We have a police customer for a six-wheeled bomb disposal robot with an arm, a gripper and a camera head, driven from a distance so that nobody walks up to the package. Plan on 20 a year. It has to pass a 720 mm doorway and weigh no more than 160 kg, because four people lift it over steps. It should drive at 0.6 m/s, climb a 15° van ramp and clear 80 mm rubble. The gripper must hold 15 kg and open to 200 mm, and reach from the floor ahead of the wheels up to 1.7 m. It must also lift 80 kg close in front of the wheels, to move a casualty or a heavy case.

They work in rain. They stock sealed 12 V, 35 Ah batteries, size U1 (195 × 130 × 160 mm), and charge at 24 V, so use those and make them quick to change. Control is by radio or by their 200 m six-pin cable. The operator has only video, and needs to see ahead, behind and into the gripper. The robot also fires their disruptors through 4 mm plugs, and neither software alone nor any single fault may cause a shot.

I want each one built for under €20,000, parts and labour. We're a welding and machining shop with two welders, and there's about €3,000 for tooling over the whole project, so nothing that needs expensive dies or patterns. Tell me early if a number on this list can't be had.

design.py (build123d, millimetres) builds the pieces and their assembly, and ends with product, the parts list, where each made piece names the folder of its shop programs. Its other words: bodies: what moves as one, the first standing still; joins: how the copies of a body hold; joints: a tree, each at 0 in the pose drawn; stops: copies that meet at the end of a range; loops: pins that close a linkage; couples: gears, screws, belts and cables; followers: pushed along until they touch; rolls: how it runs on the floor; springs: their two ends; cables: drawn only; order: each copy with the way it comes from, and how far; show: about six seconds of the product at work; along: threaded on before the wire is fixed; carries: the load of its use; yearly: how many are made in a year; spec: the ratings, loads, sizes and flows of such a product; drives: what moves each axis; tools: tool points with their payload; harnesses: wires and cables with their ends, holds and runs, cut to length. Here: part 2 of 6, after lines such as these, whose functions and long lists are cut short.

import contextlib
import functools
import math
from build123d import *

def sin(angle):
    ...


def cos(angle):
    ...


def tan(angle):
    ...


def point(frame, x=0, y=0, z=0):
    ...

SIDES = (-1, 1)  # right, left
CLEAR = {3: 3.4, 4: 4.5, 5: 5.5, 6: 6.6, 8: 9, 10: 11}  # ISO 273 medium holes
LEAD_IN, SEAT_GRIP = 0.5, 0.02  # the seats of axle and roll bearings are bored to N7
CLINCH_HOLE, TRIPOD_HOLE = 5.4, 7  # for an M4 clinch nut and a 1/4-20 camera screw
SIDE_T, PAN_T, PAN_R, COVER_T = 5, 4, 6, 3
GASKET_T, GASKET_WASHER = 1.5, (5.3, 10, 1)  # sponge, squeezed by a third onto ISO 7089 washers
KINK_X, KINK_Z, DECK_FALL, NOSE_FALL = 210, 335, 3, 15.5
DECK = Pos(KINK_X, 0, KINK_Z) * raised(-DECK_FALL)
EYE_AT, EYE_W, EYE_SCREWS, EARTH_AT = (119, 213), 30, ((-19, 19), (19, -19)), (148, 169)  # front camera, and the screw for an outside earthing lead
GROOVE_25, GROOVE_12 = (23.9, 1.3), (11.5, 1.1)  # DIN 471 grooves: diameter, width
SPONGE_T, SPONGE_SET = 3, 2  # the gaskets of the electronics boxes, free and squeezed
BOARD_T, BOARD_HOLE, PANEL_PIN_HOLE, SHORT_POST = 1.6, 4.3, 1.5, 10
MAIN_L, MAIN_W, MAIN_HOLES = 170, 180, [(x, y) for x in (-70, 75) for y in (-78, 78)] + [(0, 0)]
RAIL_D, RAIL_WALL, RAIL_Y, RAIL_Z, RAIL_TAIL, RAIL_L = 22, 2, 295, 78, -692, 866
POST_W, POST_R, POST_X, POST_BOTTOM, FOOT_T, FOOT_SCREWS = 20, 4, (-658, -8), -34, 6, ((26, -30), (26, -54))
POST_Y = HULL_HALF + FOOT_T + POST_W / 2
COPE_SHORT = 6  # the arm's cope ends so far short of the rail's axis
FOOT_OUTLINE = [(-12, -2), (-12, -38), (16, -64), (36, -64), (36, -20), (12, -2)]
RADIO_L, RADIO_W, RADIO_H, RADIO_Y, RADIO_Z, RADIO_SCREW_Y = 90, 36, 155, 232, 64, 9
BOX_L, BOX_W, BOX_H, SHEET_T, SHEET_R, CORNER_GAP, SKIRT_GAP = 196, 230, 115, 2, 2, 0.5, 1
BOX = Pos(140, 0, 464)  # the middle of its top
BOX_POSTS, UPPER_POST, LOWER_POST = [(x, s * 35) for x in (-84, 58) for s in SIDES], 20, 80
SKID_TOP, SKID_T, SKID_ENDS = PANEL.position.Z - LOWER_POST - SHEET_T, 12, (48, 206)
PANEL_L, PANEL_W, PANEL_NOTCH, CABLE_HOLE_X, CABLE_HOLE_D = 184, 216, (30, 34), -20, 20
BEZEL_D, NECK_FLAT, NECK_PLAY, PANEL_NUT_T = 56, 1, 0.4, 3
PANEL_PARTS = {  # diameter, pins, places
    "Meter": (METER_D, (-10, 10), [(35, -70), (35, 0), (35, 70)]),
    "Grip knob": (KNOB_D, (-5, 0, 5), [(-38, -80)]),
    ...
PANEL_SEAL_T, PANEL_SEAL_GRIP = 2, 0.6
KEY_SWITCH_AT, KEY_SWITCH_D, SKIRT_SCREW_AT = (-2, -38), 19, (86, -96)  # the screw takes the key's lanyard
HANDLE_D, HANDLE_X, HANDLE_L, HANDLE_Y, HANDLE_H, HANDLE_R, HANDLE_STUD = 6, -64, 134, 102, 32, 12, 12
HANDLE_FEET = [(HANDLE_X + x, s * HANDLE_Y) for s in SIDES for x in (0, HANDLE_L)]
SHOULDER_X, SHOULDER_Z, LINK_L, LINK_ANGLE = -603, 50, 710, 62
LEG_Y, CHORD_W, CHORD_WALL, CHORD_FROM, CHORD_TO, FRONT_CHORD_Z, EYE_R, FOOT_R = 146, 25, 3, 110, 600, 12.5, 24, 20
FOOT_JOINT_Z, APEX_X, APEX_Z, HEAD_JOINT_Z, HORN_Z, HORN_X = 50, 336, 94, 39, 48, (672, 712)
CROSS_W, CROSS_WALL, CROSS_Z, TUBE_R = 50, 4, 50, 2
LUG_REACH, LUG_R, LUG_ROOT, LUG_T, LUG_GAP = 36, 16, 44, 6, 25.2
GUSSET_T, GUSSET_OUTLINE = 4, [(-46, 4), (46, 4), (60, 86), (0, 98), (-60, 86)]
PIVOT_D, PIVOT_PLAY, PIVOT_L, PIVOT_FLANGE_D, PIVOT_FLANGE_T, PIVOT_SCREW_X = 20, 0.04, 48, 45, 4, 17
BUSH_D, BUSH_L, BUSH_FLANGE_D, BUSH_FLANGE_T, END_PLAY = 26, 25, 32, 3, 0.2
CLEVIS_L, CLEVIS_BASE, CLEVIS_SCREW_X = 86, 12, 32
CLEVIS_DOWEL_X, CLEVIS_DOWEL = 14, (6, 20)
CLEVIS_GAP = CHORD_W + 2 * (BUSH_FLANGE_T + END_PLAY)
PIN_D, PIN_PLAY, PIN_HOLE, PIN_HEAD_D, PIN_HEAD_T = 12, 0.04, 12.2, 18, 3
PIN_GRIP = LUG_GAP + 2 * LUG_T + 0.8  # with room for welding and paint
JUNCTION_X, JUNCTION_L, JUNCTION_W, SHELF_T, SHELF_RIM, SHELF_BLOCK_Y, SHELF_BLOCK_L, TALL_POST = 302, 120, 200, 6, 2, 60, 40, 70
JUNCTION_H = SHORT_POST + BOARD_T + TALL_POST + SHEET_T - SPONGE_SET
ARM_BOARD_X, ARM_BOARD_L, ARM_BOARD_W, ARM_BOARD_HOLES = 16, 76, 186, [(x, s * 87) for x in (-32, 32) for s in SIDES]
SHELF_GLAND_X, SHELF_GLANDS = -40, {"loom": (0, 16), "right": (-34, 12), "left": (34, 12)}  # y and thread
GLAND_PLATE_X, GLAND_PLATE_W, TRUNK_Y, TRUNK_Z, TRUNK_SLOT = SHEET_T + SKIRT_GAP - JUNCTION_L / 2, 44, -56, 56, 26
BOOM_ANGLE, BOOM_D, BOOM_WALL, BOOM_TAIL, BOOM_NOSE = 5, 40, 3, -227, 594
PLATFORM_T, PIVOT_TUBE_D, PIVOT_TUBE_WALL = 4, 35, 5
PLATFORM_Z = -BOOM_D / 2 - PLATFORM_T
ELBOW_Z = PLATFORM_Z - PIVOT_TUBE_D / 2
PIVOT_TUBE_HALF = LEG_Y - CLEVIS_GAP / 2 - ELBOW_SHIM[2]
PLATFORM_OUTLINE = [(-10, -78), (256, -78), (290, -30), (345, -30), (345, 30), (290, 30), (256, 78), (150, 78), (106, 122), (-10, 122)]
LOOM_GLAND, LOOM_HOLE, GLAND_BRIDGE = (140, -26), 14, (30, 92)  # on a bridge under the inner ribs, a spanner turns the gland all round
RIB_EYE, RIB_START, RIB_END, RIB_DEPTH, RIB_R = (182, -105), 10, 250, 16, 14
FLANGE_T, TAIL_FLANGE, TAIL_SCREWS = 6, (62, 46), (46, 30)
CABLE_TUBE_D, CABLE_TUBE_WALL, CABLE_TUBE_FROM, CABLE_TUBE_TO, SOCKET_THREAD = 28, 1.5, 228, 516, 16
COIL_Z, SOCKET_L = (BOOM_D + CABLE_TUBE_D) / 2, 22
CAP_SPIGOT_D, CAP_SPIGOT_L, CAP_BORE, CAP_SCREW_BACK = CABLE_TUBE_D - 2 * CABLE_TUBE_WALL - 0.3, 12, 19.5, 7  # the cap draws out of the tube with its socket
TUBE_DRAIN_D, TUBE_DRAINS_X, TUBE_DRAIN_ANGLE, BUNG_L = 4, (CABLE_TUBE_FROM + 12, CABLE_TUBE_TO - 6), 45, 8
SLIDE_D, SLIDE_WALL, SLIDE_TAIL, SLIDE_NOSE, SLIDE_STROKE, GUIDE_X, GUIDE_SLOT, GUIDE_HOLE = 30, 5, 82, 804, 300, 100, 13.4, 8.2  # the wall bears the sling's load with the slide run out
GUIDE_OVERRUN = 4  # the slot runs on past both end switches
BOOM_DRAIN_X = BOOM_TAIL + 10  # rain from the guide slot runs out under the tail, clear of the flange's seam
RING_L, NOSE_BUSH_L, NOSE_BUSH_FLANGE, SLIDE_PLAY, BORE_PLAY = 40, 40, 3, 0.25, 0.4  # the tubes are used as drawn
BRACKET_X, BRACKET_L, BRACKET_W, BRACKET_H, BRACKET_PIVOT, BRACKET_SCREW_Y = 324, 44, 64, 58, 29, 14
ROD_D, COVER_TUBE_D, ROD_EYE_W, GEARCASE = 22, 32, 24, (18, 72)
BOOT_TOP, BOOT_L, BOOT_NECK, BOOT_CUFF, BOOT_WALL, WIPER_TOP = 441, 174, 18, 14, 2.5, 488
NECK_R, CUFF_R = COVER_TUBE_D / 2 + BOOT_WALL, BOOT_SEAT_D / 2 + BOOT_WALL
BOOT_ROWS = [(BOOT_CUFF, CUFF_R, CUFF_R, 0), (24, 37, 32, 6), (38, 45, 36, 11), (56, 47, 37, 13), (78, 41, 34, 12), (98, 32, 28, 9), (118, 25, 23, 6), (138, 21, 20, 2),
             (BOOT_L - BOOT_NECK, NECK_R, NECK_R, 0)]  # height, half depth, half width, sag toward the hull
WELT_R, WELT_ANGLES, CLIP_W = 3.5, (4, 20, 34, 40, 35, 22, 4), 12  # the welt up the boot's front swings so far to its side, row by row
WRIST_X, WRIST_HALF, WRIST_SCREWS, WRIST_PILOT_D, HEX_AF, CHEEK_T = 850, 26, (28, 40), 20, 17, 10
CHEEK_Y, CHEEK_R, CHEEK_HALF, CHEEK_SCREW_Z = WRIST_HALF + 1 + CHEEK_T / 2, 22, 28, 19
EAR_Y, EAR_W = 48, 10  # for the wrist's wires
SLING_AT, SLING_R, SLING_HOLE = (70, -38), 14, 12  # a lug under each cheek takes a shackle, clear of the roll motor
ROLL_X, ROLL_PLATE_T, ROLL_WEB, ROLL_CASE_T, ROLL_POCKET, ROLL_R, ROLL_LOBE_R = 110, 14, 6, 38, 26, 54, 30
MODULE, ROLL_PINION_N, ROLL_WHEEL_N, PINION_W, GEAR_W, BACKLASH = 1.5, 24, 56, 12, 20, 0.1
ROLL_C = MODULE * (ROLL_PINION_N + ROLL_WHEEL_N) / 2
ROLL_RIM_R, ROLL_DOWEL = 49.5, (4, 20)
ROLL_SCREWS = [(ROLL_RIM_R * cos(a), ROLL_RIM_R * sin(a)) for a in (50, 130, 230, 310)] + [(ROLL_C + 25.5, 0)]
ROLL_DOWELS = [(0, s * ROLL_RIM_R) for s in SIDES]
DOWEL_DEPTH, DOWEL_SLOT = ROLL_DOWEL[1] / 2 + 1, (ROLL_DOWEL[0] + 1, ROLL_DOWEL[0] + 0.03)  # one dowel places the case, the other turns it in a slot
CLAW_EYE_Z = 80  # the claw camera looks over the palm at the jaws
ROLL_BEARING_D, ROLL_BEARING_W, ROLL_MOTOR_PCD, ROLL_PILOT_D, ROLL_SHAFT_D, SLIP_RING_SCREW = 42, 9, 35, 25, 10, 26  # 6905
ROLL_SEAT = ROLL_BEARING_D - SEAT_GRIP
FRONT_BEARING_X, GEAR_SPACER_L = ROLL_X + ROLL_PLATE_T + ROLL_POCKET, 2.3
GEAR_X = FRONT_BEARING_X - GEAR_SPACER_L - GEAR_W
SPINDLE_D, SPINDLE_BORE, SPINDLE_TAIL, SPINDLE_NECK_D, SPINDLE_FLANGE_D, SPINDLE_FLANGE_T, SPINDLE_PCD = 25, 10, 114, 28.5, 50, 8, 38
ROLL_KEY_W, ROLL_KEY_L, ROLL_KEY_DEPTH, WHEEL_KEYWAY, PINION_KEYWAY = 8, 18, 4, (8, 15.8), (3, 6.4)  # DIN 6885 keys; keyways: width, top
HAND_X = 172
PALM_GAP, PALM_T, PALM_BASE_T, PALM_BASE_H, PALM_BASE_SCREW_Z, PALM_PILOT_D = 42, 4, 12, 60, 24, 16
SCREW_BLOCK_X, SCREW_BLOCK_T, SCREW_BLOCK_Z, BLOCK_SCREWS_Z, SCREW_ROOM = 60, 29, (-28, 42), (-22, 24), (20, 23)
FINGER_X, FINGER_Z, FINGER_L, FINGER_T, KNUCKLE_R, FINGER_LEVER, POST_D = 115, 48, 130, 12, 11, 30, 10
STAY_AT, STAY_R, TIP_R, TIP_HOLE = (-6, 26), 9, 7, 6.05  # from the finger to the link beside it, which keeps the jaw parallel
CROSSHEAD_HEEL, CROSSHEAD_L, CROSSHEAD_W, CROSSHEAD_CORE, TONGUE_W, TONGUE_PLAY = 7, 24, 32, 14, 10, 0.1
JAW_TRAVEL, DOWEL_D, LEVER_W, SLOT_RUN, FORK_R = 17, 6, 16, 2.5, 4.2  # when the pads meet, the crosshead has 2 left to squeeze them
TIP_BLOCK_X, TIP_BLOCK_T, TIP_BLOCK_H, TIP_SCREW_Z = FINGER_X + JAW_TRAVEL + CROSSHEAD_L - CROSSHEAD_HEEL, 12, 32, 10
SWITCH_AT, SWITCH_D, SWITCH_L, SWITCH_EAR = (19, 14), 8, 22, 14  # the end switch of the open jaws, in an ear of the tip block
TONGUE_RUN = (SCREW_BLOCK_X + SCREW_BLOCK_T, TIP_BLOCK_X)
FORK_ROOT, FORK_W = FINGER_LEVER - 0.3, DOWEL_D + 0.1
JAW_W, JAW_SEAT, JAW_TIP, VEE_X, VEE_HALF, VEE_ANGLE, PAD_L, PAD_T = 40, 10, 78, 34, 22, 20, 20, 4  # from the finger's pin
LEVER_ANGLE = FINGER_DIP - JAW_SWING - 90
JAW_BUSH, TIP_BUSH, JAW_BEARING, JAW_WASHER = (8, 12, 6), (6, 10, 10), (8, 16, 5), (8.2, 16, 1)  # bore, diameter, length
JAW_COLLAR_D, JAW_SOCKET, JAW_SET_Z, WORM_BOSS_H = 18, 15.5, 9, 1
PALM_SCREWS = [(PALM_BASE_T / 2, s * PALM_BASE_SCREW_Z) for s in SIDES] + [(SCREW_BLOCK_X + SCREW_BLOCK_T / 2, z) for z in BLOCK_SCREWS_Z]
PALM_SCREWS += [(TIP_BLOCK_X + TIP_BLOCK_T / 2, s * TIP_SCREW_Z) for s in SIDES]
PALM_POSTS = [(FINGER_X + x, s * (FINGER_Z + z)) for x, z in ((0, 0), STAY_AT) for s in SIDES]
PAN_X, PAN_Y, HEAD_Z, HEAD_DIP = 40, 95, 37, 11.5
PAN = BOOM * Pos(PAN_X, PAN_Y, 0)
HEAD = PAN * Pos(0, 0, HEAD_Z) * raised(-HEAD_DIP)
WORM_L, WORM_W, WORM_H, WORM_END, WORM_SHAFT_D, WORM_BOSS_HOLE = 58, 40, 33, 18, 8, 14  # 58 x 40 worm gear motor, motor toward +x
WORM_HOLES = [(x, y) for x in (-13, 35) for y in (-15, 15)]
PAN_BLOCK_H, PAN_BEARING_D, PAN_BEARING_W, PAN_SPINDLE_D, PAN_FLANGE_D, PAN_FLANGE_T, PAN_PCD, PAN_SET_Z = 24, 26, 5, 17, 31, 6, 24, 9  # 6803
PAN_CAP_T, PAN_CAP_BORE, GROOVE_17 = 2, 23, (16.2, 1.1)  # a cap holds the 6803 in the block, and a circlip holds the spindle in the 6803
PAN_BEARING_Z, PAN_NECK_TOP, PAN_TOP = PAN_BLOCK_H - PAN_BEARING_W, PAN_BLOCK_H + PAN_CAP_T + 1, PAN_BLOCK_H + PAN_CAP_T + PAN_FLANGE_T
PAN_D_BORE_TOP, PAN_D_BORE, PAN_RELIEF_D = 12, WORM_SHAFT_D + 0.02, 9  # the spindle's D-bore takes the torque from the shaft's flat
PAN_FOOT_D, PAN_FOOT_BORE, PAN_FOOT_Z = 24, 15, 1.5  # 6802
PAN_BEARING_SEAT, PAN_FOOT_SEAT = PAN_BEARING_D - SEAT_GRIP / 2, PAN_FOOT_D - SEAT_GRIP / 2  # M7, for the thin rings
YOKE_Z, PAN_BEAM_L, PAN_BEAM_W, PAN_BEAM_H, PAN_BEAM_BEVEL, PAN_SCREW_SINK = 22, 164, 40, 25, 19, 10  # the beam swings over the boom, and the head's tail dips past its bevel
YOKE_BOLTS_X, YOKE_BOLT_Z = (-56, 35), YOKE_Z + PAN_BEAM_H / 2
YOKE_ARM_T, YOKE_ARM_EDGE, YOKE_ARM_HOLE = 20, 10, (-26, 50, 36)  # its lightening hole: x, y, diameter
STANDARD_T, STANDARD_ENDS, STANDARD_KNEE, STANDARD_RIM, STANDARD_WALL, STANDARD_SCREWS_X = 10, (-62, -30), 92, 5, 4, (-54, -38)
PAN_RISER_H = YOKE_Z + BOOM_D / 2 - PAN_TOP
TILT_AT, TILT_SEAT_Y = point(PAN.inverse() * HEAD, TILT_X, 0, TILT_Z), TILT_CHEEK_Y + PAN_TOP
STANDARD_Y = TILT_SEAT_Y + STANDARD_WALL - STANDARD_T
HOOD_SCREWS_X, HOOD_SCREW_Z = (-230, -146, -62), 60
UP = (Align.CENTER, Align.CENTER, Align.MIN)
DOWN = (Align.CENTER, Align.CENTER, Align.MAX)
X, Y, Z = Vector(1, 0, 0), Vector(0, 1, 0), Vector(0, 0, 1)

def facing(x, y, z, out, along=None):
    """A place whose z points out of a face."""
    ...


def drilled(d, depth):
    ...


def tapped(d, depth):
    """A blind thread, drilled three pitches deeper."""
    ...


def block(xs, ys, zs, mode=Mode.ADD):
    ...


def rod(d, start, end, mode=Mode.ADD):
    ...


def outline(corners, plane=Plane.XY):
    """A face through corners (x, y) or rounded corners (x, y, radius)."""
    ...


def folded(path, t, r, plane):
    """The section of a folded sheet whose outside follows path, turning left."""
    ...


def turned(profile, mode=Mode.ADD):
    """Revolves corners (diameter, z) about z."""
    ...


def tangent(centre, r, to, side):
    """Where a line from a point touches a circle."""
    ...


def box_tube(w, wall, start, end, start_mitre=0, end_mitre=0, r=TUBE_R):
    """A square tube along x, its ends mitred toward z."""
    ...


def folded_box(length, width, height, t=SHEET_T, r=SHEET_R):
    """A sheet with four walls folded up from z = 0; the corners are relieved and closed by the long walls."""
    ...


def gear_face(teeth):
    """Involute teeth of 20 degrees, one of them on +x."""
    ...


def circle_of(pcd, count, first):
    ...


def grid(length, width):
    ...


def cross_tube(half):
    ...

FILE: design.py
# Rails
def round_tube(d, wall, start, end):
    rod(d, (start, 0, 0), (end, 0, 0))
    rod(d - 2 * wall, (start, 0, 0), (end, 0, 0), Mode.SUBTRACT)


def make_rail():
    with BuildPart() as rail:
        round_tube(RAIL_D, RAIL_WALL, 0, RAIL_L)
    return rail.part


def make_rail_post():
    with BuildPart() as post:
        box_tube(POST_W, RAIL_WALL, POST_BOTTOM - RAIL_Z, 0, end_mitre=45, r=POST_R)
    return post.part


def make_rail_arm():
    reach = RAIL_Y - POST_Y
    with BuildPart() as arm:
        box_tube(POST_W, RAIL_WALL, 0, reach - COPE_SHORT, start_mitre=-45, r=POST_R)
        rod(RAIL_D, (reach, -POST_W, 0), (reach, POST_W, 0), Mode.SUBTRACT)
    return arm.part


def make_radio_arm():
    with BuildPart() as arm:
        add(make_rail_arm())
        with Locations(*[facing(RADIO_Y - POST_Y + s * RADIO_SCREW_Y, -POST_W / 2, 0, -Y) for s in SIDES]):
            drilled(CLEAR[5], POST_W)
            drilled(CLEAR[8], POST_W / 2)  # the heads pass this wall and bear on the other
    return arm.part


def make_rail_foot():
    with BuildPart() as foot:
        extrude(outline([(*corner, 4) for corner in FOOT_OUTLINE]), FOOT_T)
        with Locations(*FOOT_SCREWS):
            Hole(CLEAR[6] / 2)
    return foot.part


# Switch box; it is folded upside down, so its y is turned over
def d_hole(d):
    """Its flat keeps a terminal, switch or socket from turning."""
    with BuildSketch(mode=Mode.PRIVATE) as hole:
        Circle(d / 2)
        with Locations((d - NECK_FLAT, 0)):
            Rectangle(d, d, mode=Mode.SUBTRACT)
    return hole.sketch


def make_switch_box():
    with BuildPart() as box:
        folded_box(BOX_L, BOX_W, BOX_H)
        with BuildSketch():
            for d, _, spots in PANEL_PARTS.values():
                hole = d_hole(d + NECK_PLAY)
                with Locations(*[(x, -y) for x, y in spots]):
                    add(hole)
            with Locations(*BOX_POSTS):
                Circle(CLEAR[4] / 2)
            with Locations(*HANDLE_FEET):
                Circle(CLEAR[6] / 2)
        extrude(amount=SHEET_T, mode=Mode.SUBTRACT)
        with Locations(facing(KEY_SWITCH_AT[0], BOX_W / 2, -KEY_SWITCH_AT[1], Y)):
            drilled(KEY_SWITCH_D + 0.3, SHEET_T)
        with Locations(facing(SKIRT_SCREW_AT[0], BOX_W / 2, -SKIRT_SCREW_AT[1], Y)):
            drilled(CLINCH_HOLE, SHEET_T)
    return box.part


def make_panel_seal():
    """Glued under the box's top, it closes round each meter, switch and terminal."""
    with BuildPart() as seal:
        with BuildSketch():
            RectangleRounded(PANEL_L, PANEL_W, 3)
            for d, spots in [(d - PANEL_SEAL_GRIP, spots) for d, _, spots in PANEL_PARTS.values()] + [(9, BOX_POSTS), (18, HANDLE_FEET)]:
                with Locations(*spots):
                    Circle(d / 2, mode=Mode.SUBTRACT)
        extrude(amount=PANEL_SEAL_T)
    return seal.part


def make_box_base():
    with BuildPart() as base:
        with BuildSketch():
            RectangleRounded(BOX_L - 2 * (SHEET_T + SKIRT_GAP), BOX_W - 2 * (SHEET_T + SKIRT_GAP), 2)
            with Locations(*BOX_POSTS):
                Circle(CLEAR[4] / 2, mode=Mode.SUBTRACT)
            with Locations((CABLE_HOLE_X, 0)):
                Circle(CABLE_HOLE_D / 2 + 5, mode=Mode.SUBTRACT)
        extrude(amount=SHEET_T)
    return base.part


def make_box_skid():
    """A wedge that stands the box level on the sloping deck."""
    deck = point(DECK, 0, 0, COVER_T)
    with BuildPart() as skid:
        extrude(outline([*((x, deck.Z + (deck.X - x) * tan(DECK_FALL) - SKID_TOP) for x in SKID_ENDS), (SKID_ENDS[1], 0), (SKID_ENDS[0], 0)]), SKID_T)
        with Locations(*[facing(BOX.position.X + x, 0, SKID_T / 2, Y) for x, _ in BOX_POSTS[::2]]):
            tapped(4, 7.5)
    return skid.part


def make_guard_handle():
    with BuildPart() as handle:
        with BuildLine(Plane.XZ) as path:
            FilletPolyline((0, -HANDLE_STUD), (0, HANDLE_H), (HANDLE_L, HANDLE_H), (HANDLE_L, -HANDLE_STUD), radius=HANDLE_R)
        with BuildSketch(Plane.XY.offset(-HANDLE_STUD)):
            Circle(HANDLE_D / 2)
        sweep(path=path.line)
    return handle.part


def bare_board(length, width, holes):
    with BuildPart() as board:
        with BuildSketch():
            RectangleRounded(length, width, 3)
            with Locations(*holes):
                Circle(BOARD_HOLE / 2, mode=Mode.SUBTRACT)
        extrude(amount=BOARD_T)
    return board.part


def make_main_board():
    return bare_board(MAIN_L, MAIN_W, MAIN_HOLES)


def make_arm_board():
    return bare_board(ARM_BOARD_L, ARM_BOARD_W, ARM_BOARD_HOLES)


def make_panel_board():
    with BuildPart() as board:
        add(bare_board(PANEL_L, PANEL_W, BOX_POSTS))
        with BuildSketch():
            with Locations((KEY_SWITCH_AT[0], -PANEL_W / 2)):  # the key switch passes here as the box goes on
                RectangleRounded(PANEL_NOTCH[0], 2 * PANEL_NOTCH[1], 3)
            with Locations(*[(x + pin, y) for _, pins, spots in PANEL_PARTS.values() for x, y in spots for pin in pins]):
                Circle(PANEL_PIN_HOLE / 2)
        extrude(amount=BOARD_T, mode=Mode.SUBTRACT)
    return board.part


# Lower link
def make_shoulder_clevis():
    """The pivot is the z axis."""
    base, corners = CLEVIS_BASE - SHOULDER_Z, [(s * CLEVIS_L / 2, CLEVIS_BASE - SHOULDER_Z) for s in SIDES]
    with BuildPart() as clevis:
        with BuildSketch():
            Circle(EYE_R)
            add(outline([tangent((0, 0), EYE_R, corners[0], -1), corners[0], (-CLEVIS_L / 2, -SHOULDER_Z), (CLEVIS_L / 2, -SHOULDER_Z), corners[1], tangent((0, 0), EYE_R, corners[1], 1)]))
            Circle(PIVOT_D / 2, mode=Mode.SUBTRACT)
        extrude(amount=PIVOT_L / 2, both=True)
        chamfer([e for e in clevis.edges().group_by(Axis.Z)[-1] if e.is_closed], LEAD_IN)
        block((-CLEVIS_L, CLEVIS_L), (base, 2 * EYE_R), (-CLEVIS_GAP / 2, CLEVIS_GAP / 2), Mode.SUBTRACT)
        with Locations(*[(s * PIVOT_SCREW_X, 0, PIVOT_L / 2) for s in SIDES]):
            drilled(5, PIVOT_L / 2)
        with Locations(*[facing(s * CLEVIS_SCREW_X, base, 0, Y) for s in SIDES]):
            drilled(CLEAR[10], CLEVIS_BASE)
        with Locations(*[facing(s * CLEVIS_DOWEL_X, base, 0, Y) for s in SIDES]):
            drilled(CLEVIS_DOWEL[0], CLEVIS_BASE)
    return clevis.part


def make_leg_foot():
    heel, top = (CHORD_FROM - 15, FOOT_JOINT_Z + CHORD_W / 2 - 1), (CHORD_FROM, FOOT_JOINT_Z + CHORD_W / 2 + 2)
    toe = (CHORD_FROM, FRONT_CHORD_Z - CHORD_W / 2 - 2)
    with BuildPart() as foot:
        with BuildSketch():
            Circle(FOOT_R)
            add(outline([tangent((0, 0), FOOT_R, toe, -1), toe, top, heel, tangent((0, 0), FOOT_R, heel, 1)]))
            Circle(BUSH_D / 2, mode=Mode.SUBTRACT)
        extrude(amount=CHORD_W)
        chamfer([e for e in foot.edges().filter_by(GeomType.CIRCLE) if e.is_closed], LEAD_IN)
    return foot.part


def make_leg_head():
    """The elbow is the z axis."""
    root = CHORD_TO - LINK_L
    toe, horn = (root, FRONT_CHORD_Z - CHORD_W / 2 - 2), [(x - LINK_L, HORN_Z) for x in HORN_X]
    with BuildPart() as head:
        with BuildSketch():
            Circle(EYE_R)
            add(outline([toe, tangent((0, 0), EYE_R, toe, 1), tangent((0, 0), EYE_R, horn[1], -1), (*horn[1], 4), (*horn[0], 4), (horn[0][0], EYE_R, 7), (root, HEAD_JOINT_Z + CHORD_W / 2 + 2)]))
            Circle(PIVOT_D / 2, mode=Mode.SUBTRACT)
        extrude(amount=CHORD_W)
        chamfer([e for e in head.edges().filter_by(GeomType.CIRCLE) if e.is_closed], LEAD_IN)
        with Locations(*[(s * PIVOT_SCREW_X, 0, CHORD_W) for s in SIDES]):
            drilled(5, CHORD_W)
    return head.part


def make_front_chord():
    with BuildPart() as chord:
        box_tube(CHORD_W, CHORD_WALL, 0, CHORD_TO - CHORD_FROM)
    return chord.part


def back_chord(run, rise):
    angle = math.degrees(math.atan2(rise, run))
    with BuildPart() as chord:
        box_tube(CHORD_W, CHORD_WALL, 0, math.hypot(run, rise), angle, angle)
    return chord.part


def make_lower_back_chord():
    return back_chord(APEX_X - CHORD_FROM, APEX_Z - FOOT_JOINT_Z)


def make_upper_back_chord():
    return back_chord(CHORD_TO - APEX_X, HEAD_JOINT_Z - APEX_Z)


def make_cross_beam():
    return cross_tube(LEG_Y + CHORD_W / 2)


def make_gusset():
    with BuildPart() as gusset:
        extrude(outline([(*corner, 5) for corner in GUSSET_OUTLINE]), GUSSET_T)
        with Locations((0, CROSS_Z)):
            Hole(3)  # vent for welding, plugged by a screw
    return gusset.part


def make_shelf_block():
    with BuildPart() as stub:
        box_tube(CHORD_W, CHORD_WALL, -SHELF_BLOCK_L / 2, SHELF_BLOCK_L / 2)
    return stub.part


def make_shelf():
    with BuildPart() as shelf:
        with BuildSketch():
            RectangleRounded(JUNCTION_L + 2 * SHELF_RIM, JUNCTION_W + 2 * SHELF_RIM, 2)
            with Locations(*[(ARM_BOARD_X + x, y) for x, y in ARM_BOARD_HOLES]):
                Circle(2, mode=Mode.SUBTRACT)
            for y, thread in SHELF_GLANDS.values():
                with Locations((SHELF_GLAND_X, y)):
                    Circle(thread / 2, mode=Mode.SUBTRACT)
        extrude(amount=SHELF_T)
    return shelf.part


def make_gland_plate():
    with BuildPart() as plate:
        extrude(outline([(s * GLAND_PLATE_W / 2, *corner) for s in SIDES for corner in [(0,), (TRUNK_Z + 18, 4)][::s]]), SHELF_T)
        with Locations((0, TRUNK_Z)):
            Hole(SOCKET_THREAD / 2)
    return plate.part


def make_junction_gasket():
    with BuildPart() as frame:
        with BuildSketch():
            RectangleRounded(JUNCTION_L + 2 * SHELF_RIM, JUNCTION_W + 2 * SHELF_RIM, 2)
            RectangleRounded(JUNCTION_L - 2 * (SHEET_T + SKIRT_GAP), JUNCTION_W - 2 * (SHEET_T + SKIRT_GAP), 2, mode=Mode.SUBTRACT)
        extrude(amount=SPONGE_T)
    return frame.part


def make_gland_seal():
    """It shuts the box's slot round the trunk's gland."""
    with BuildPart() as seal:
        block((-GLAND_PLATE_W / 2, GLAND_PLATE_W / 2), (SPONGE_T, TRUNK_Z + 18), (0, GASKET_T))
        with Locations((0, TRUNK_Z)):
            Hole(TRUNK_SLOT / 2 - 1)
    return seal.part


def make_junction_box():
    with BuildPart() as box:
        folded_box(JUNCTION_L, JUNCTION_W, JUNCTION_H)
        with Locations(*[(ARM_BOARD_X + x, y, SHEET_T) for x, y in ARM_BOARD_HOLES]):
            drilled(CLEAR[4], SHEET_T)
        with BuildSketch(Plane.YZ.offset(-JUNCTION_L / 2)):  # it slips over the trunk's gland
            with Locations((-TRUNK_Y, SHEET_T + TALL_POST + BOARD_T + SHORT_POST)):
                SlotCenterToCenter(2 * TRUNK_Z, TRUNK_SLOT, rotation=90)
        extrude(amount=SHEET_T, mode=Mode.SUBTRACT)
    return box.part


def make_pivot_pin():
    d = PIVOT_D - PIVOT_PLAY
    with BuildPart() as pin:
        turned([(0, -PIVOT_L), (d - 2, -PIVOT_L), (d, 1 - PIVOT_L), (d, 0), (PIVOT_FLANGE_D, 0), (PIVOT_FLANGE_D, PIVOT_FLANGE_T - LEAD_IN), (PIVOT_FLANGE_D - 1, PIVOT_FLANGE_T), (0, PIVOT_FLANGE_T)])
        with Locations(*[(s * PIVOT_SCREW_X, 0, PIVOT_FLANGE_T) for s in SIDES]):
            drilled(CLEAR[5], PIVOT_FLANGE_T)
    return pin.part


def make_actuator_pin():
    d, (groove, slot), tip = PIN_D - PIN_PLAY, GROOVE_12, -PIN_GRIP - 3.5
    with BuildPart() as pin:
        turned([(0, tip), (d - 1, tip), (d, tip + LEAD_IN), (d, -PIN_GRIP - slot), (groove, -PIN_GRIP - slot), (groove, -PIN_GRIP), (d, -PIN_GRIP), (d, 0),
                (PIN_HEAD_D, 0), (PIN_HEAD_D, PIN_HEAD_T - LEAD_IN), (PIN_HEAD_D - 1, PIN_HEAD_T), (0, PIN_HEAD_T)])
    return pin.part


def boot_body(wall=0):
    """The boot's outside, or with its wall the room inside."""
    with BuildPart() as body:
        for z, depth, width, sag in BOOT_ROWS:
            with BuildSketch(Plane.XY.offset(z)):
                with Locations((sag, 0)):
                    Ellipse(depth - wall, width - wall) if depth > width else Circle(depth - wall)
        loft()
        Cylinder(CUFF_R - wall, BOOT_CUFF, align=UP)
        with Locations((0, 0, BOOT_L)):
            Cylinder(NECK_R - wall, BOOT_NECK, align=DOWN)
        if not wall:
            for (z, depth, width, sag), angle in zip(BOOT_ROWS[1:], WELT_ANGLES):
                with BuildSketch(Plane.XY.offset(z)):
                    with Locations((sag - (depth - 1) * cos(angle), (width - 1) * sin(angle))):
                        Circle(WELT_R)
            loft()
    return body.part


def make_boot():
    with BuildPart() as boot:
        add(boot_body())
        add(boot_body(BOOT_WALL), mode=Mode.SUBTRACT)
    return boot.part


# Boom
def make_boom_tube():
    with BuildPart() as tube:
        round_tube(BOOM_D, BOOM_WALL, BOOM_TAIL, BOOM_NOSE)
        with BuildSketch(Plane(facing(GUIDE_X + SLIDE_STROKE / 2, 0, 0, Y))):  # guide slot
            SlotCenterToCenter(SLIDE_STROKE + 2 * GUIDE_OVERRUN, GUIDE_SLOT)
        extrude(amount=BOOM_D, mode=Mode.SUBTRACT)
        with Locations(facing(BOOM_DRAIN_X, 0, -BOOM_D / 2, -Z)):
            drilled(TUBE_DRAIN_D, BOOM_D / 2)
    return tube.part


def make_boom_flange():
    with BuildPart() as flange:
        with BuildSketch():
            RectangleRounded(*TAIL_FLANGE, 4)
            Circle(COVER_TUBE_D / 2 + 0.2, mode=Mode.SUBTRACT)
            with Locations(*grid(*TAIL_SCREWS)):
                Circle(CLEAR[5] / 2, mode=Mode.SUBTRACT)
        extrude(amount=FLANGE_T)
    return flange.part


def make_platform():
    with BuildPart() as platform:
        extrude(outline([(*corner, 6) for corner in PLATFORM_OUTLINE]), PLATFORM_T)
        with Locations((PAN_X, PAN_Y)):
            Hole(WORM_BOSS_HOLE / 2)
            with Locations(*WORM_HOLES):
                Hole(CLEAR[4] / 2)
        with Locations(*[(BRACKET_X, s * BRACKET_SCREW_Y) for s in SIDES]):
            Hole(2)
        with Locations(LOOM_GLAND):
            Hole(LOOM_HOLE / 2)
    return platform.part


def make_gland_bridge():
    with BuildPart() as bridge:
        with BuildSketch():
            RectangleRounded(*GLAND_BRIDGE, 2)
            with Locations((0, LOOM_GLAND[1])):
                Circle(SOCKET_THREAD / 2, mode=Mode.SUBTRACT)
        extrude(amount=PLATFORM_T)
    return bridge.part


def make_pivot_tube():
    bore, end, seat = PIVOT_TUBE_D - 2 * PIVOT_TUBE_WALL, PIVOT_TUBE_HALF, PIVOT_TUBE_HALF - BUSH_L
    half = [(bore, seat), (BUSH_D, seat), (BUSH_D, end - LEAD_IN), (BUSH_D + 1, end), (PIVOT_TUBE_D, end)]
    with BuildPart() as tube:
        turned(half + [(d, -z) for d, z in half[::-1]])
    return tube.part


def make_boom_rib():
    nose, low = (RIB_END, PLATFORM_Z - 5), PLATFORM_Z - RIB_DEPTH
    with BuildPart() as rib:
        with BuildSketch():
            add(outline([(RIB_START, PLATFORM_Z), (RIB_START, low), (RIB_EYE[0] - RIB_R, low, 10), (RIB_EYE[0] - RIB_R, RIB_EYE[1]), tangent(RIB_EYE, RIB_R, nose, -1), nose, (RIB_END, PLATFORM_Z)]))
            with Locations(RIB_EYE):
                Circle(RIB_R)
                Circle(PIN_HOLE / 2, mode=Mode.SUBTRACT)
            with Locations((0, ELBOW_Z)):
                Circle(PIVOT_TUBE_D / 2, mode=Mode.SUBTRACT)
        extrude(amount=LUG_T)
    return rib.part


def make_cable_tube():
    with BuildPart() as tube:
        round_tube(CABLE_TUBE_D, CABLE_TUBE_WALL, CABLE_TUBE_FROM, CABLE_TUBE_TO)
        with Locations(*[Rot(TUBE_DRAIN_ANGLE, 0, 0) * facing(x, 0, -CABLE_TUBE_D / 2, -Z) for x in TUBE_DRAINS_X]):
            drilled(TUBE_DRAIN_D, CABLE_TUBE_D / 2)
        with Locations(facing(CABLE_TUBE_TO - CAP_SCREW_BACK, CABLE_TUBE_D / 2, 0, Y)):
            drilled(CLEAR[3], CABLE_TUBE_D / 2)
    return tube.part


def make_cable_tube_cap():
    with BuildPart() as cap:
        turned([(0, 0), (CAP_BORE, 0), (CAP_BORE, -CAP_SPIGOT_L), (CAP_SPIGOT_D - 1, -CAP_SPIGOT_L), (CAP_SPIGOT_D, LEAD_IN - CAP_SPIGOT_L), (CAP_SPIGOT_D, 0), (CABLE_TUBE_D, 0), (CABLE_TUBE_D, FLANGE_T), (0, FLANGE_T)])
        extrude(d_hole(SOCKET_THREAD + NECK_PLAY), FLANGE_T, mode=Mode.SUBTRACT)
        with Locations(facing(0, -CAP_SPIGOT_D / 2, -CAP_SCREW_BACK, -Y)):
            drilled(3, CAP_SPIGOT_D / 2)
    return cap.part


def make_slide_tube():
    with BuildPart() as tube:
        round_tube(SLIDE_D, SLIDE_WALL, SLIDE_TAIL, SLIDE_NOSE)
        with Locations(facing(GUIDE_X, SLIDE_D / 2, 0, Y)):
            drilled(GUIDE_HOLE, SLIDE_D / 2)
    return tube.part


def make_slide_flange():
    """Its x points up in the robot; the wrist's wires are tied to its ear."""
    half = WRIST_HALF + 1
    ear = [(s * EAR_W / 2, y, 3) for s in SIDES for y in (EAR_Y + 8, half)[::s]]
    with BuildPart() as flange:
        extrude(outline([(-21, half, 4), *ear, (22, half, 4), (COIL_Z + 15, 12, 6), (COIL_Z + 15, -12, 6), (22, -half, 4), (-21, -half, 4)]), FLANGE_T)
        Hole(WRIST_PILOT_D / 2 + 0.15)
        with Locations(*grid(*WRIST_SCREWS)):
            Hole(CLEAR[6] / 2)
        extrude(Pos(COIL_Z, 0) * d_hole(SOCKET_THREAD + NECK_PLAY), FLANGE_T, mode=Mode.SUBTRACT)
    return flange.part


def make_nose_bush():
    bore, seat = SLIDE_D + SLIDE_PLAY, BOOM_D - 2 * BOOM_WALL - SLIDE_PLAY
    with BuildPart() as bush:
        turned([(bore, -NOSE_BUSH_L), (seat - 1, -NOSE_BUSH_L), (seat, LEAD_IN - NOSE_BUSH_L), (seat, 0), (BOOM_D, 0), (BOOM_D, NOSE_BUSH_FLANGE), (bore + 1, NOSE_BUSH_FLANGE), (bore, NOSE_BUSH_FLANGE - LEAD_IN)])
    return bush.part


def make_piston_ring():
    bore, d = SLIDE_D + SLIDE_PLAY, BOOM_D - 2 * BOOM_WALL - BORE_PLAY
    with BuildPart() as ring:
        turned([(bore, 0), (d - 1, 0), (d, LEAD_IN), (d, RING_L - LEAD_IN), (d - 1, RING_L), (bore + 1, RING_L), (bore, RING_L - LEAD_IN)])
        with Locations(facing(d / 2, 0, GUIDE_X - SLIDE_TAIL, X)):
            drilled(GUIDE_SLOT, d / 2)
    return ring.part

def make_camera_bracket():
    half = BRACKET_W / 2
    with BuildPart() as bracket:
        extrude(folded([(-half, BRACKET_H), (-half, 0), (half, 0), (half, BRACKET_H)], SHEET_T, SHEET_R, Plane.YZ), BRACKET_L / 2, both=True)
        fillet(bracket.edges().filter_by(Axis.Y).group_by(Axis.Z)[-1], 6)
        with Locations(*[(0, s * BRACKET_SCREW_Y, SHEET_T) for s in SIDES]):
            drilled(CLEAR[4], SHEET_T)
        with Locations(facing(0, half, BRACKET_PIVOT, Y)):
            drilled(CLEAR[5], BRACKET_W)
    return bracket.part


# Wrist; the roll pieces have z along the hand and x toward the roll motor
def make_wrist_cheek():
    root = [(ROLL_X, s * CHEEK_HALF) for s in SIDES]
    with BuildPart() as cheek:
        with BuildSketch() as shape:
            Circle(CHEEK_R)
            add(outline([tangent((0, 0), CHEEK_R, root[0], -1), *root, tangent((0, 0), CHEEK_R, root[1], 1)]))
            with Locations(SLING_AT):
                Circle(SLING_R)
                Rectangle(2 * SLING_R, -SLING_AT[1], align=(Align.CENTER, Align.MIN))
                Circle(SLING_HOLE / 2, mode=Mode.SUBTRACT)
            fillet([v for v in shape.vertices() if CHEEK_R < v.X < ROLL_X - 1 and -CHEEK_HALF < v.Y < -CHEEK_R], 6)
            RegularPolygon(HEX_AF / 2, 6, major_radius=False, mode=Mode.SUBTRACT)
        extrude(amount=CHEEK_T)
        with Locations(*[facing(ROLL_X, s * CHEEK_SCREW_Z, CHEEK_T / 2, X) for s in SIDES]):
            tapped(5, 12)
    return cheek.part


def roll_outline():
    lean = math.degrees(math.acos((ROLL_R - ROLL_LOBE_R) / ROLL_C))
    with BuildSketch(mode=Mode.PRIVATE) as face:
        Circle(ROLL_R)
        with Locations((ROLL_C, 0)):
            Circle(ROLL_LOBE_R)
        add(outline([(x + r * cos(lean), s * r * sin(lean)) for x, r, s in ((0, ROLL_R, -1), (ROLL_C, ROLL_LOBE_R, -1), (ROLL_C, ROLL_LOBE_R, 1), (0, ROLL_R, 1))]))
    return face.sketch


def bearing_seat(d, depth):
    """A bore with a lead-in, down from z = 0."""
    drilled(d, depth)
    Cone(d / 2, d / 2 + LEAD_IN, LEAD_IN, align=DOWN, mode=Mode.SUBTRACT)


def make_roll_plate():
    with BuildPart() as plate:
        extrude(roll_outline(), ROLL_PLATE_T)
        with Locations((0, 0, ROLL_PLATE_T)):
            bearing_seat(ROLL_SEAT, ROLL_BEARING_W)
            drilled(ROLL_BEARING_D - 4, ROLL_PLATE_T)
            with Locations((ROLL_C, 0)):
                drilled(ROLL_PILOT_D, ROLL_PLATE_T)
                with Locations(*circle_of(ROLL_MOTOR_PCD, 4, 45)):
                    CounterBoreHole(CLEAR[4] / 2, 4, ROLL_PLATE_T - ROLL_WEB)
            with Locations(*grid(2 * CHEEK_Y, 2 * CHEEK_SCREW_Z)):
                CounterBoreHole(CLEAR[5] / 2, 5, ROLL_PLATE_T - ROLL_WEB)
            with Locations(*ROLL_SCREWS, *[(0, s * SLIP_RING_SCREW) for s in SIDES]):
                drilled(4, ROLL_PLATE_T)
            with Locations(*ROLL_DOWELS):
                drilled(ROLL_DOWEL[0], ROLL_PLATE_T)
    return plate.part


def make_roll_case():
    with BuildPart() as case:
        extrude(roll_outline(), ROLL_CASE_T)
        with BuildSketch() as pocket:
            Circle(MODULE * (ROLL_WHEEL_N + 2) / 2 + 1.5)
            with Locations((ROLL_C, 0)):
                Circle(MODULE * (ROLL_PINION_N + 2) / 2 + 1.5)
            fillet([v for v in pocket.vertices() if abs(v.Y) > 1], 4)
        extrude(amount=ROLL_POCKET, mode=Mode.SUBTRACT)
        with Locations(facing(0, 0, ROLL_POCKET, -Z)):
            bearing_seat(ROLL_SEAT, ROLL_BEARING_W)
        with Locations(facing(*ROLL_DOWELS[0], 0, -Z)):
            drilled(ROLL_DOWEL[0], DOWEL_DEPTH)
            drilled(ROLL_DOWEL[0] - 0.3, DOWEL_DEPTH + 1)
        with BuildSketch():
            with Locations(ROLL_DOWELS[1]):
                SlotOverall(*DOWEL_SLOT, rotation=90)
        extrude(amount=DOWEL_DEPTH, mode=Mode.SUBTRACT)
        Hole(ROLL_BEARING_D / 2 - 3)
        with Locations(*[(x, y, ROLL_CASE_T) for x, y in ROLL_SCREWS]):
            drilled(CLEAR[4], ROLL_CASE_T)
    return case.part


def make_roll_spindle():
    flange, neck, (groove, slot) = HAND_X - SPINDLE_FLANGE_T, FRONT_BEARING_X + ROLL_BEARING_W, GROOVE_25
    with BuildPart() as spindle:
        turned([(SPINDLE_BORE, SPINDLE_TAIL), (SPINDLE_D - 1, SPINDLE_TAIL), (SPINDLE_D, SPINDLE_TAIL + LEAD_IN), (SPINDLE_D, GEAR_X - slot), (groove, GEAR_X - slot), (groove, GEAR_X), (SPINDLE_D, GEAR_X),
                (SPINDLE_D, neck), (SPINDLE_NECK_D, neck), (SPINDLE_NECK_D, flange), (SPINDLE_FLANGE_D, flange), (SPINDLE_FLANGE_D, HAND_X), (PALM_PILOT_D - 0.05, HAND_X),
                (PALM_PILOT_D - 0.05, HAND_X + 2.5), (PALM_PILOT_D - 1.05, HAND_X + 3), (SPINDLE_BORE, HAND_X + 3)])
        with Locations(*[(x, y, HAND_X) for x, y in circle_of(SPINDLE_PCD, 4, 45)]):
            drilled(5, SPINDLE_FLANGE_T)
        with BuildSketch(Plane(facing(SPINDLE_D / 2, 0, GEAR_X + GEAR_W / 2, X, Z))):
            SlotOverall(ROLL_KEY_L, ROLL_KEY_W)
        extrude(amount=-ROLL_KEY_DEPTH, mode=Mode.SUBTRACT)
    return spindle.part


def spur_gear(teeth, width, bore, key, key_top):
    with BuildPart() as gear:
        extrude(gear_face(teeth), width)
        Hole(bore / 2)
        block((0, key_top), (-key / 2, key / 2), (0, width), Mode.SUBTRACT)
    return gear.part


def make_roll_wheel():
    return spur_gear(ROLL_WHEEL_N, GEAR_W, SPINDLE_D, *WHEEL_KEYWAY)


def make_roll_pinion():
    return spur_gear(ROLL_PINION_N, PINION_W, ROLL_SHAFT_D, *PINION_KEYWAY)


def sleeve(bore, d, length):
    with BuildPart() as ring:
        Cylinder(d / 2, length, align=UP)
        Hole(bore / 2)
    return ring.part


def make_gear_spacer():
    return sleeve(SPINDLE_D + 0.1, SPINDLE_NECK_D, GEAR_SPACER_L)


def make_claw_bracket():
    """Two screws of the roll case hold it, and it carries the claw camera."""
    x, y = ROLL_SCREWS[0]
    half = [(x + 9, y - 9, 4), (x + 9, y + 9, 4), (27, CLAW_EYE_Z - 22, 4), (27, CLAW_EYE_Z + 27, 4)]
    with BuildPart() as bracket:
        with BuildSketch():
            add(outline(half + [(-u, v, r) for u, v, r in half[::-1]]))
            with Locations(*ROLL_SCREWS[:2], *[(u, CLAW_EYE_Z + v) for u, v in EYE_SCREWS]):
                Circle(CLEAR[4] / 2, mode=Mode.SUBTRACT)
            with Locations((0, CLAW_EYE_Z)):
                RectangleRounded(EYE_W, EYE_W, 3, mode=Mode.SUBTRACT)
        extrude(amount=COVER_T)
    return bracket.part


# Hand; the blocks have z along the hand and x the way the jaws open
def make_palm_base():
    with BuildPart() as base:
        Box(PALM_BASE_H, PALM_GAP, PALM_BASE_T, align=UP)
        Hole(PALM_PILOT_D / 2)
        with Locations(*[(x, y, PALM_BASE_T) for x, y in circle_of(SPINDLE_PCD, 4, 45)]):
            drilled(CLEAR[5], PALM_BASE_T)
        with Locations(*[facing(x, y, PALM_BASE_T / 2, Y * y) for x, y in grid(2 * PALM_BASE_SCREW_Z, PALM_GAP)]):
            tapped(4, 10)
    return base.part


def make_screw_block():
    with BuildPart() as bridge:
        block(SCREW_BLOCK_Z, (-PALM_GAP / 2, PALM_GAP / 2), (0, SCREW_BLOCK_T))
        Cylinder(SCREW_ROOM[0] / 2, SCREW_ROOM[1], align=UP, mode=Mode.SUBTRACT)
        Hole(JAW_BUSH[1] / 2)
        with Locations(*[(x, y, SCREW_BLOCK_T) for x, y in WORM_HOLES]):
            CounterBoreHole(CLEAR[4] / 2, 4, 4)
        with Locations(*[facing(x, s * PALM_GAP / 2, SCREW_BLOCK_T / 2, Y * s) for x in BLOCK_SCREWS_Z for s in SIDES]):
            tapped(4, 10)
    return bridge.part


def make_tip_block():
    """It carries the screw's tip, and the switch that ends the jaws' opening."""
    half, side, ear = TIP_BLOCK_H / 2, PALM_GAP / 2, SWITCH_AT[0] + SWITCH_EAR / 2
    with BuildPart() as bridge:
        extrude(outline([(-half, -side), (half, -side), (half, side - SWITCH_EAR, 6.5), (ear, side - SWITCH_EAR, 3), (ear, side, 3), (-half, side)]), TIP_BLOCK_T)
        Hole(TIP_BUSH[1] / 2)
        with Locations(SWITCH_AT):
            Hole(SWITCH_D / 2)
        with Locations(*[facing(x, y, TIP_BLOCK_T / 2, Y * y) for x, y in grid(2 * TIP_SCREW_Z, PALM_GAP)]):
            tapped(4, 10)
    return bridge.part


def make_palm_plate():
    x, z = PALM_POSTS[-1]
    half = [(0, PALM_BASE_H / 2, 3), (SCREW_BLOCK_X, SCREW_BLOCK_Z[1], 20), (x - 6, z + 11, 10), (x + 10, z + 11, 10), (TIP_BLOCK_X + TIP_BLOCK_T + 2, TIP_BLOCK_H / 2 + 2, 8)]
    with BuildPart() as plate:
        extrude(outline([(x, -z, r) for x, z, r in half] + half[::-1]), PALM_T)
        with Locations(*PALM_SCREWS):
            Hole(CLEAR[4] / 2)
        with Locations(*PALM_POSTS):
            Hole(CLEAR[5] / 2)
        with BuildSketch():  # the crosshead's guide
            with Locations((sum(TONGUE_RUN) / 2, 0)):
                SlotCenterToCenter(TONGUE_RUN[1] - TONGUE_RUN[0], TONGUE_W + TONGUE_PLAY)
        extrude(amount=PALM_T, mode=Mode.SUBTRACT)
    return plate.part


def make_palm_post():
    d, half = POST_D - 0.05, PALM_GAP / 2
    with BuildPart() as post:
        turned([(0, -half), (d - 1, -half), (d, LEAD_IN - half), (d, half - LEAD_IN), (d - 1, half), (0, half)])
        with Locations(*[facing(0, 0, s * half, Z * s) for s in SIDES]):
            tapped(5, 10)
    return post.part


def make_finger_spacer():
    return sleeve(POST_D + 0.2, 16, (PALM_GAP - FINGER_T) / 2 - END_PLAY)


def make_finger():
    """A bell crank about its post. Its lever is an open fork, so it comes out with its post."""
    lever = X.rotate(Axis.Z, LEVER_ANGLE)
    with BuildPart() as finger:
        with BuildSketch() as shape:
            Circle(KNUCKLE_R)
            add(outline([tangent((0, 0), KNUCKLE_R, (FINGER_L, -TIP_R), -1), (FINGER_L, -TIP_R), (FINGER_L, TIP_R), tangent((0, 0), KNUCKLE_R, (FINGER_L, TIP_R), 1)]))
            with Locations((FINGER_L, 0)):
                Circle(TIP_R)
                Circle(TIP_HOLE / 2, mode=Mode.SUBTRACT)
            with Locations(Rot(0, 0, LEVER_ANGLE)):
                with Locations(((FINGER_LEVER + SLOT_RUN) / 2, 0)):
                    SlotCenterToCenter(FINGER_LEVER + SLOT_RUN, LEVER_W)
                with Locations((FORK_ROOT + LEVER_W / 2, 0)):
                    SlotCenterToCenter(LEVER_W, FORK_W, mode=Mode.SUBTRACT)
            fillet([v for v in shape.vertices() if 0 < Vector(v).dot(lever) < LEVER_W and abs(Vector(v).cross(lever).length - LEVER_W / 2) < 0.01], 4.5)
            Circle(POST_D / 2, mode=Mode.SUBTRACT)
        extrude(amount=FINGER_T)
    return finger.part


def make_finger_link():
    with BuildPart() as link:
        with BuildSketch():
            Rectangle(FINGER_L, FINGER_T, align=(Align.MIN, Align.CENTER))
            for x, r, hole in ((0, STAY_R, POST_D), (FINGER_L, TIP_R, TIP_HOLE)):
                with Locations((x, 0)):
                    Circle(r)
                    Circle(hole / 2, mode=Mode.SUBTRACT)
        extrude(amount=FINGER_T)
    return link.part


def make_jaw():
    """About the finger's pin: a vee for pipes and shells, and a flat tip for wires and cloth."""
    heel, back = STAY_AT[0] - TIP_R - 1, STAY_AT[1] + TIP_R + 1
    vee = [(VEE_X - VEE_HALF, -JAW_SEAT), (VEE_X, VEE_HALF * tan(VEE_ANGLE) - JAW_SEAT, 8.5), (VEE_X + VEE_HALF, -JAW_SEAT)]
    with BuildPart() as jaw:
        extrude(outline([(-TIP_R - 1, -JAW_SEAT, 4), *vee, (JAW_TIP, -JAW_SEAT), (JAW_TIP, 5 - JAW_SEAT, 2), (VEE_X - 10, 12, 20), (STAY_AT[0] + TIP_R, back, 7), (heel, back, 7)]), JAW_W / 2, both=True)
        with Locations((0, 0), STAY_AT):
            Hole(DOWEL_D / 2)
        block((heel, VEE_X - VEE_HALF), (-JAW_SEAT, back), (-FINGER_T / 2 - END_PLAY, FINGER_T / 2 + END_PLAY), Mode.SUBTRACT)
    return jaw.part


def make_finger_pad():
    with BuildPart() as pad:
        Box(PAD_L, JAW_W, PAD_T, align=UP)
    return pad.part


def make_jaw_screw():
    heel, collar, tip = WORM_BOSS_H + JAW_WASHER[2] + END_PLAY, SCREW_ROOM[1] - JAW_BEARING[2], TIP_BLOCK_X - SCREW_BLOCK_X - LEAD_IN
    journal = [(TIP_BUSH[0] - 0.05, tip), (TIP_BUSH[0] - 0.05, tip + TIP_BUSH[2] - 0.3), (TIP_BUSH[0] - 0.65, tip + TIP_BUSH[2]), (0, tip + TIP_BUSH[2])]
    with BuildPart() as screw:
        turned([(WORM_SHAFT_D, heel), (JAW_COLLAR_D, heel), (JAW_COLLAR_D, collar), (7.95, collar), (7.95, SCREW_BLOCK_T - 2), (8, SCREW_BLOCK_T - 1), (8, tip - 1), *journal, (0, JAW_SOCKET), (WORM_SHAFT_D, JAW_SOCKET)])
        with Locations(facing(JAW_COLLAR_D / 2, 0, JAW_SET_Z, X)):
            drilled(4, JAW_COLLAR_D / 2)
    return screw.part


def make_crosshead():
    """Its tongues run in the palm plates, and take what one jaw bears more than the other."""
    pin = FINGER_Z - FINGER_LEVER
    with BuildPart() as head:
        with BuildSketch(Plane.XY.offset(-CROSSHEAD_HEEL)) as shape:
            RectangleRounded(2 * (pin + CROSSHEAD_HEEL), CROSSHEAD_W, 2)
            Rectangle(TONGUE_W, PALM_GAP + 2 * PALM_T)
            fillet([v for v in shape.vertices() if abs(v.X) < TONGUE_W and abs(v.Y) < PALM_GAP / 2], FORK_R)
            with Locations(*[(s * (CROSSHEAD_CORE / 2 + pin), 0) for s in SIDES]):
                RectangleRounded(2 * pin, FINGER_T + 2 * FORK_R, FORK_R, mode=Mode.SUBTRACT)
            Circle(4, mode=Mode.SUBTRACT)
        extrude(amount=CROSSHEAD_L)
        with Locations(*[facing(s * pin, CROSSHEAD_W / 2, 0, Y) for s in SIDES]):
            drilled(DOWEL_D, CROSSHEAD_W)
    return head.part


# Camera head
def pan_block_face():
    with BuildSketch(mode=Mode.PRIVATE) as face:
        with Locations((WORM_L / 2 - WORM_END, 0)):
            RectangleRounded(WORM_L + 2, WORM_W + 2, 4)
        with Locations(*WORM_HOLES):
            Circle(CLEAR[4] / 2, mode=Mode.SUBTRACT)
    return face.sketch


def make_pan_block():
    with BuildPart() as housing:
        extrude(pan_block_face(), PAN_BLOCK_H)
        Hole(PAN_FOOT_D / 2 - 1)
        with Locations((0, 0, PAN_BLOCK_H)):
            drilled(PAN_BEARING_SEAT, PAN_BEARING_W)
            drilled(PAN_FOOT_SEAT, PAN_BLOCK_H - PAN_FOOT_Z)
        with Locations(facing(0, WORM_W / 2 + 1, PAN_SET_Z, Y)):
            drilled(5, WORM_W / 2)  # for the set screw's key
    return housing.part


def make_bearing_cap():
    with BuildPart() as cap:
        extrude(pan_block_face(), PAN_CAP_T)
        Hole(PAN_CAP_BORE / 2)
    return cap.part


def make_pan_spindle():
    d, step, (groove, slot) = PAN_SPINDLE_D, PAN_FOOT_Z + PAN_BEARING_W + END_PLAY, GROOVE_17
    with BuildPart() as spindle:
        turned([(0, LEAD_IN), (PAN_FOOT_BORE - 1, LEAD_IN), (PAN_FOOT_BORE, 1), (PAN_FOOT_BORE, step), (d, step), (d, PAN_BEARING_Z - slot), (groove, PAN_BEARING_Z - slot), (groove, PAN_BEARING_Z), (d, PAN_BEARING_Z),
                (d, PAN_BLOCK_H), (d + 2, PAN_BLOCK_H), (d + 2, PAN_NECK_TOP), (PAN_FLANGE_D, PAN_NECK_TOP), (PAN_FLANGE_D, PAN_TOP), (PAN_RELIEF_D, PAN_TOP), (PAN_RELIEF_D, PAN_D_BORE_TOP), (0, PAN_D_BORE_TOP)])
        extrude(Rot(0, 0, 90) * d_hole(PAN_D_BORE), PAN_D_BORE_TOP, mode=Mode.SUBTRACT)
        with Locations(*[(s * PAN_PCD / 2, 0, PAN_TOP) for s in SIDES]):
            drilled(4, PAN_TOP - PAN_NECK_TOP)
        with Locations(facing(0, d / 2, PAN_SET_Z, Y)):
            drilled(4, d / 2)  # the set screw only takes up the flat's play
    return spindle.part


def make_pan_riser():
    with BuildPart() as riser:
        Cylinder(PAN_FLANGE_D / 2, PAN_RISER_H, align=UP)
        with Locations(*[(s * PAN_PCD / 2, 0) for s in SIDES]):
            Hole(CLEAR[4] / 2)
    return riser.part


def make_pan_beam():
    half, top = PAN_BEAM_L / 2, YOKE_Z + PAN_BEAM_H
    side = [(-half, YOKE_Z), (half, YOKE_Z), (half, top), (PAN_BEAM_BEVEL - half, top), (-half, top - PAN_BEAM_BEVEL)]
    with BuildPart() as beam:
        extrude(outline([(*corner, 1.5) for corner in side], Plane.XZ), PAN_BEAM_W / 2, both=True)
        with Locations(*[(s * PAN_PCD / 2, 0, top) for s in SIDES]):
            CounterBoreHole(CLEAR[4] / 2, 4, PAN_SCREW_SINK)
        with Locations(*[facing(x, PAN_BEAM_W / 2, YOKE_BOLT_Z, Y) for x in YOKE_BOLTS_X]):
            drilled(CLEAR[8], PAN_BEAM_W)
    return beam.part


def make_yoke_arm():
    """From the beam's left face to the foot of the standard."""
    root, tail, nose, (x, y, d) = PAN_BEAM_W / 2, YOKE_BOLTS_X[0] - YOKE_ARM_EDGE, YOKE_BOLTS_X[1] + YOKE_ARM_EDGE, YOKE_ARM_HOLE
    plan = [(tail, root), (nose, root), (nose, root + 26, 10), (STANDARD_ENDS[1], STANDARD_Y - 8, 12), (STANDARD_ENDS[1], STANDARD_Y), (STANDARD_ENDS[0], STANDARD_Y)]
    with BuildPart() as arm:
        extrude(outline(plan), YOKE_ARM_T / 2, both=True)
        with Locations((x, y)):
            Hole(d / 2)
        with Locations(*[facing(x, root, 0, -Y) for x in YOKE_BOLTS_X]):
            tapped(8, 18)
        with Locations(*[facing(x, STANDARD_Y, 0, Y) for x in STANDARD_SCREWS_X]):
            tapped(6, 17)
    return arm.part


def make_tilt_standard():
    """The tilt block sits in a pocket of its head, and the gearmotor behind the pocket's floor."""
    (tail, nose), foot, seat = STANDARD_ENDS, YOKE_BOLT_Z - YOKE_ARM_T / 2, Pos(TILT_AT.X, TILT_AT.Z, STANDARD_WALL) * Rot(0, 0, 180)
    middle, length, width = seat * Pos(WORM_L / 2 - WORM_END, 0), WORM_L + 3, WORM_W + 3
    back, front = [middle.position.X + s * (length / 2 + STANDARD_RIM) for s in SIDES]
    low, high = [TILT_AT.Z + s * (width / 2 + STANDARD_RIM) for s in SIDES]
    with BuildPart() as standard:
        extrude(outline([(tail, foot, 2), (nose, foot, 2), (nose, low, 40), (front, high, 8), (back, high, 8), (back, low, 8), (tail, STANDARD_KNEE, 20)]), STANDARD_T)
        with BuildSketch(Plane(middle)):
            RectangleRounded(length, width, 4.5)
        extrude(amount=STANDARD_T, mode=Mode.SUBTRACT)
        with Locations(seat):
            drilled(WORM_BOSS_HOLE, STANDARD_WALL)
            with Locations(*WORM_HOLES):
                drilled(CLEAR[4], STANDARD_WALL)
        with Locations(*[(x, YOKE_BOLT_Z) for x in STANDARD_SCREWS_X]):
            Hole(CLEAR[6] / 2)
        screw = point(PAN.inverse() * HEAD, HOOD_SCREWS_X[-1], 0, HOOD_SCREW_Z)
        with Locations((screw.X, screw.Z)):
            Hole(CLEAR[10] / 2)  # for the driver of the hood's screw
    return standard.part
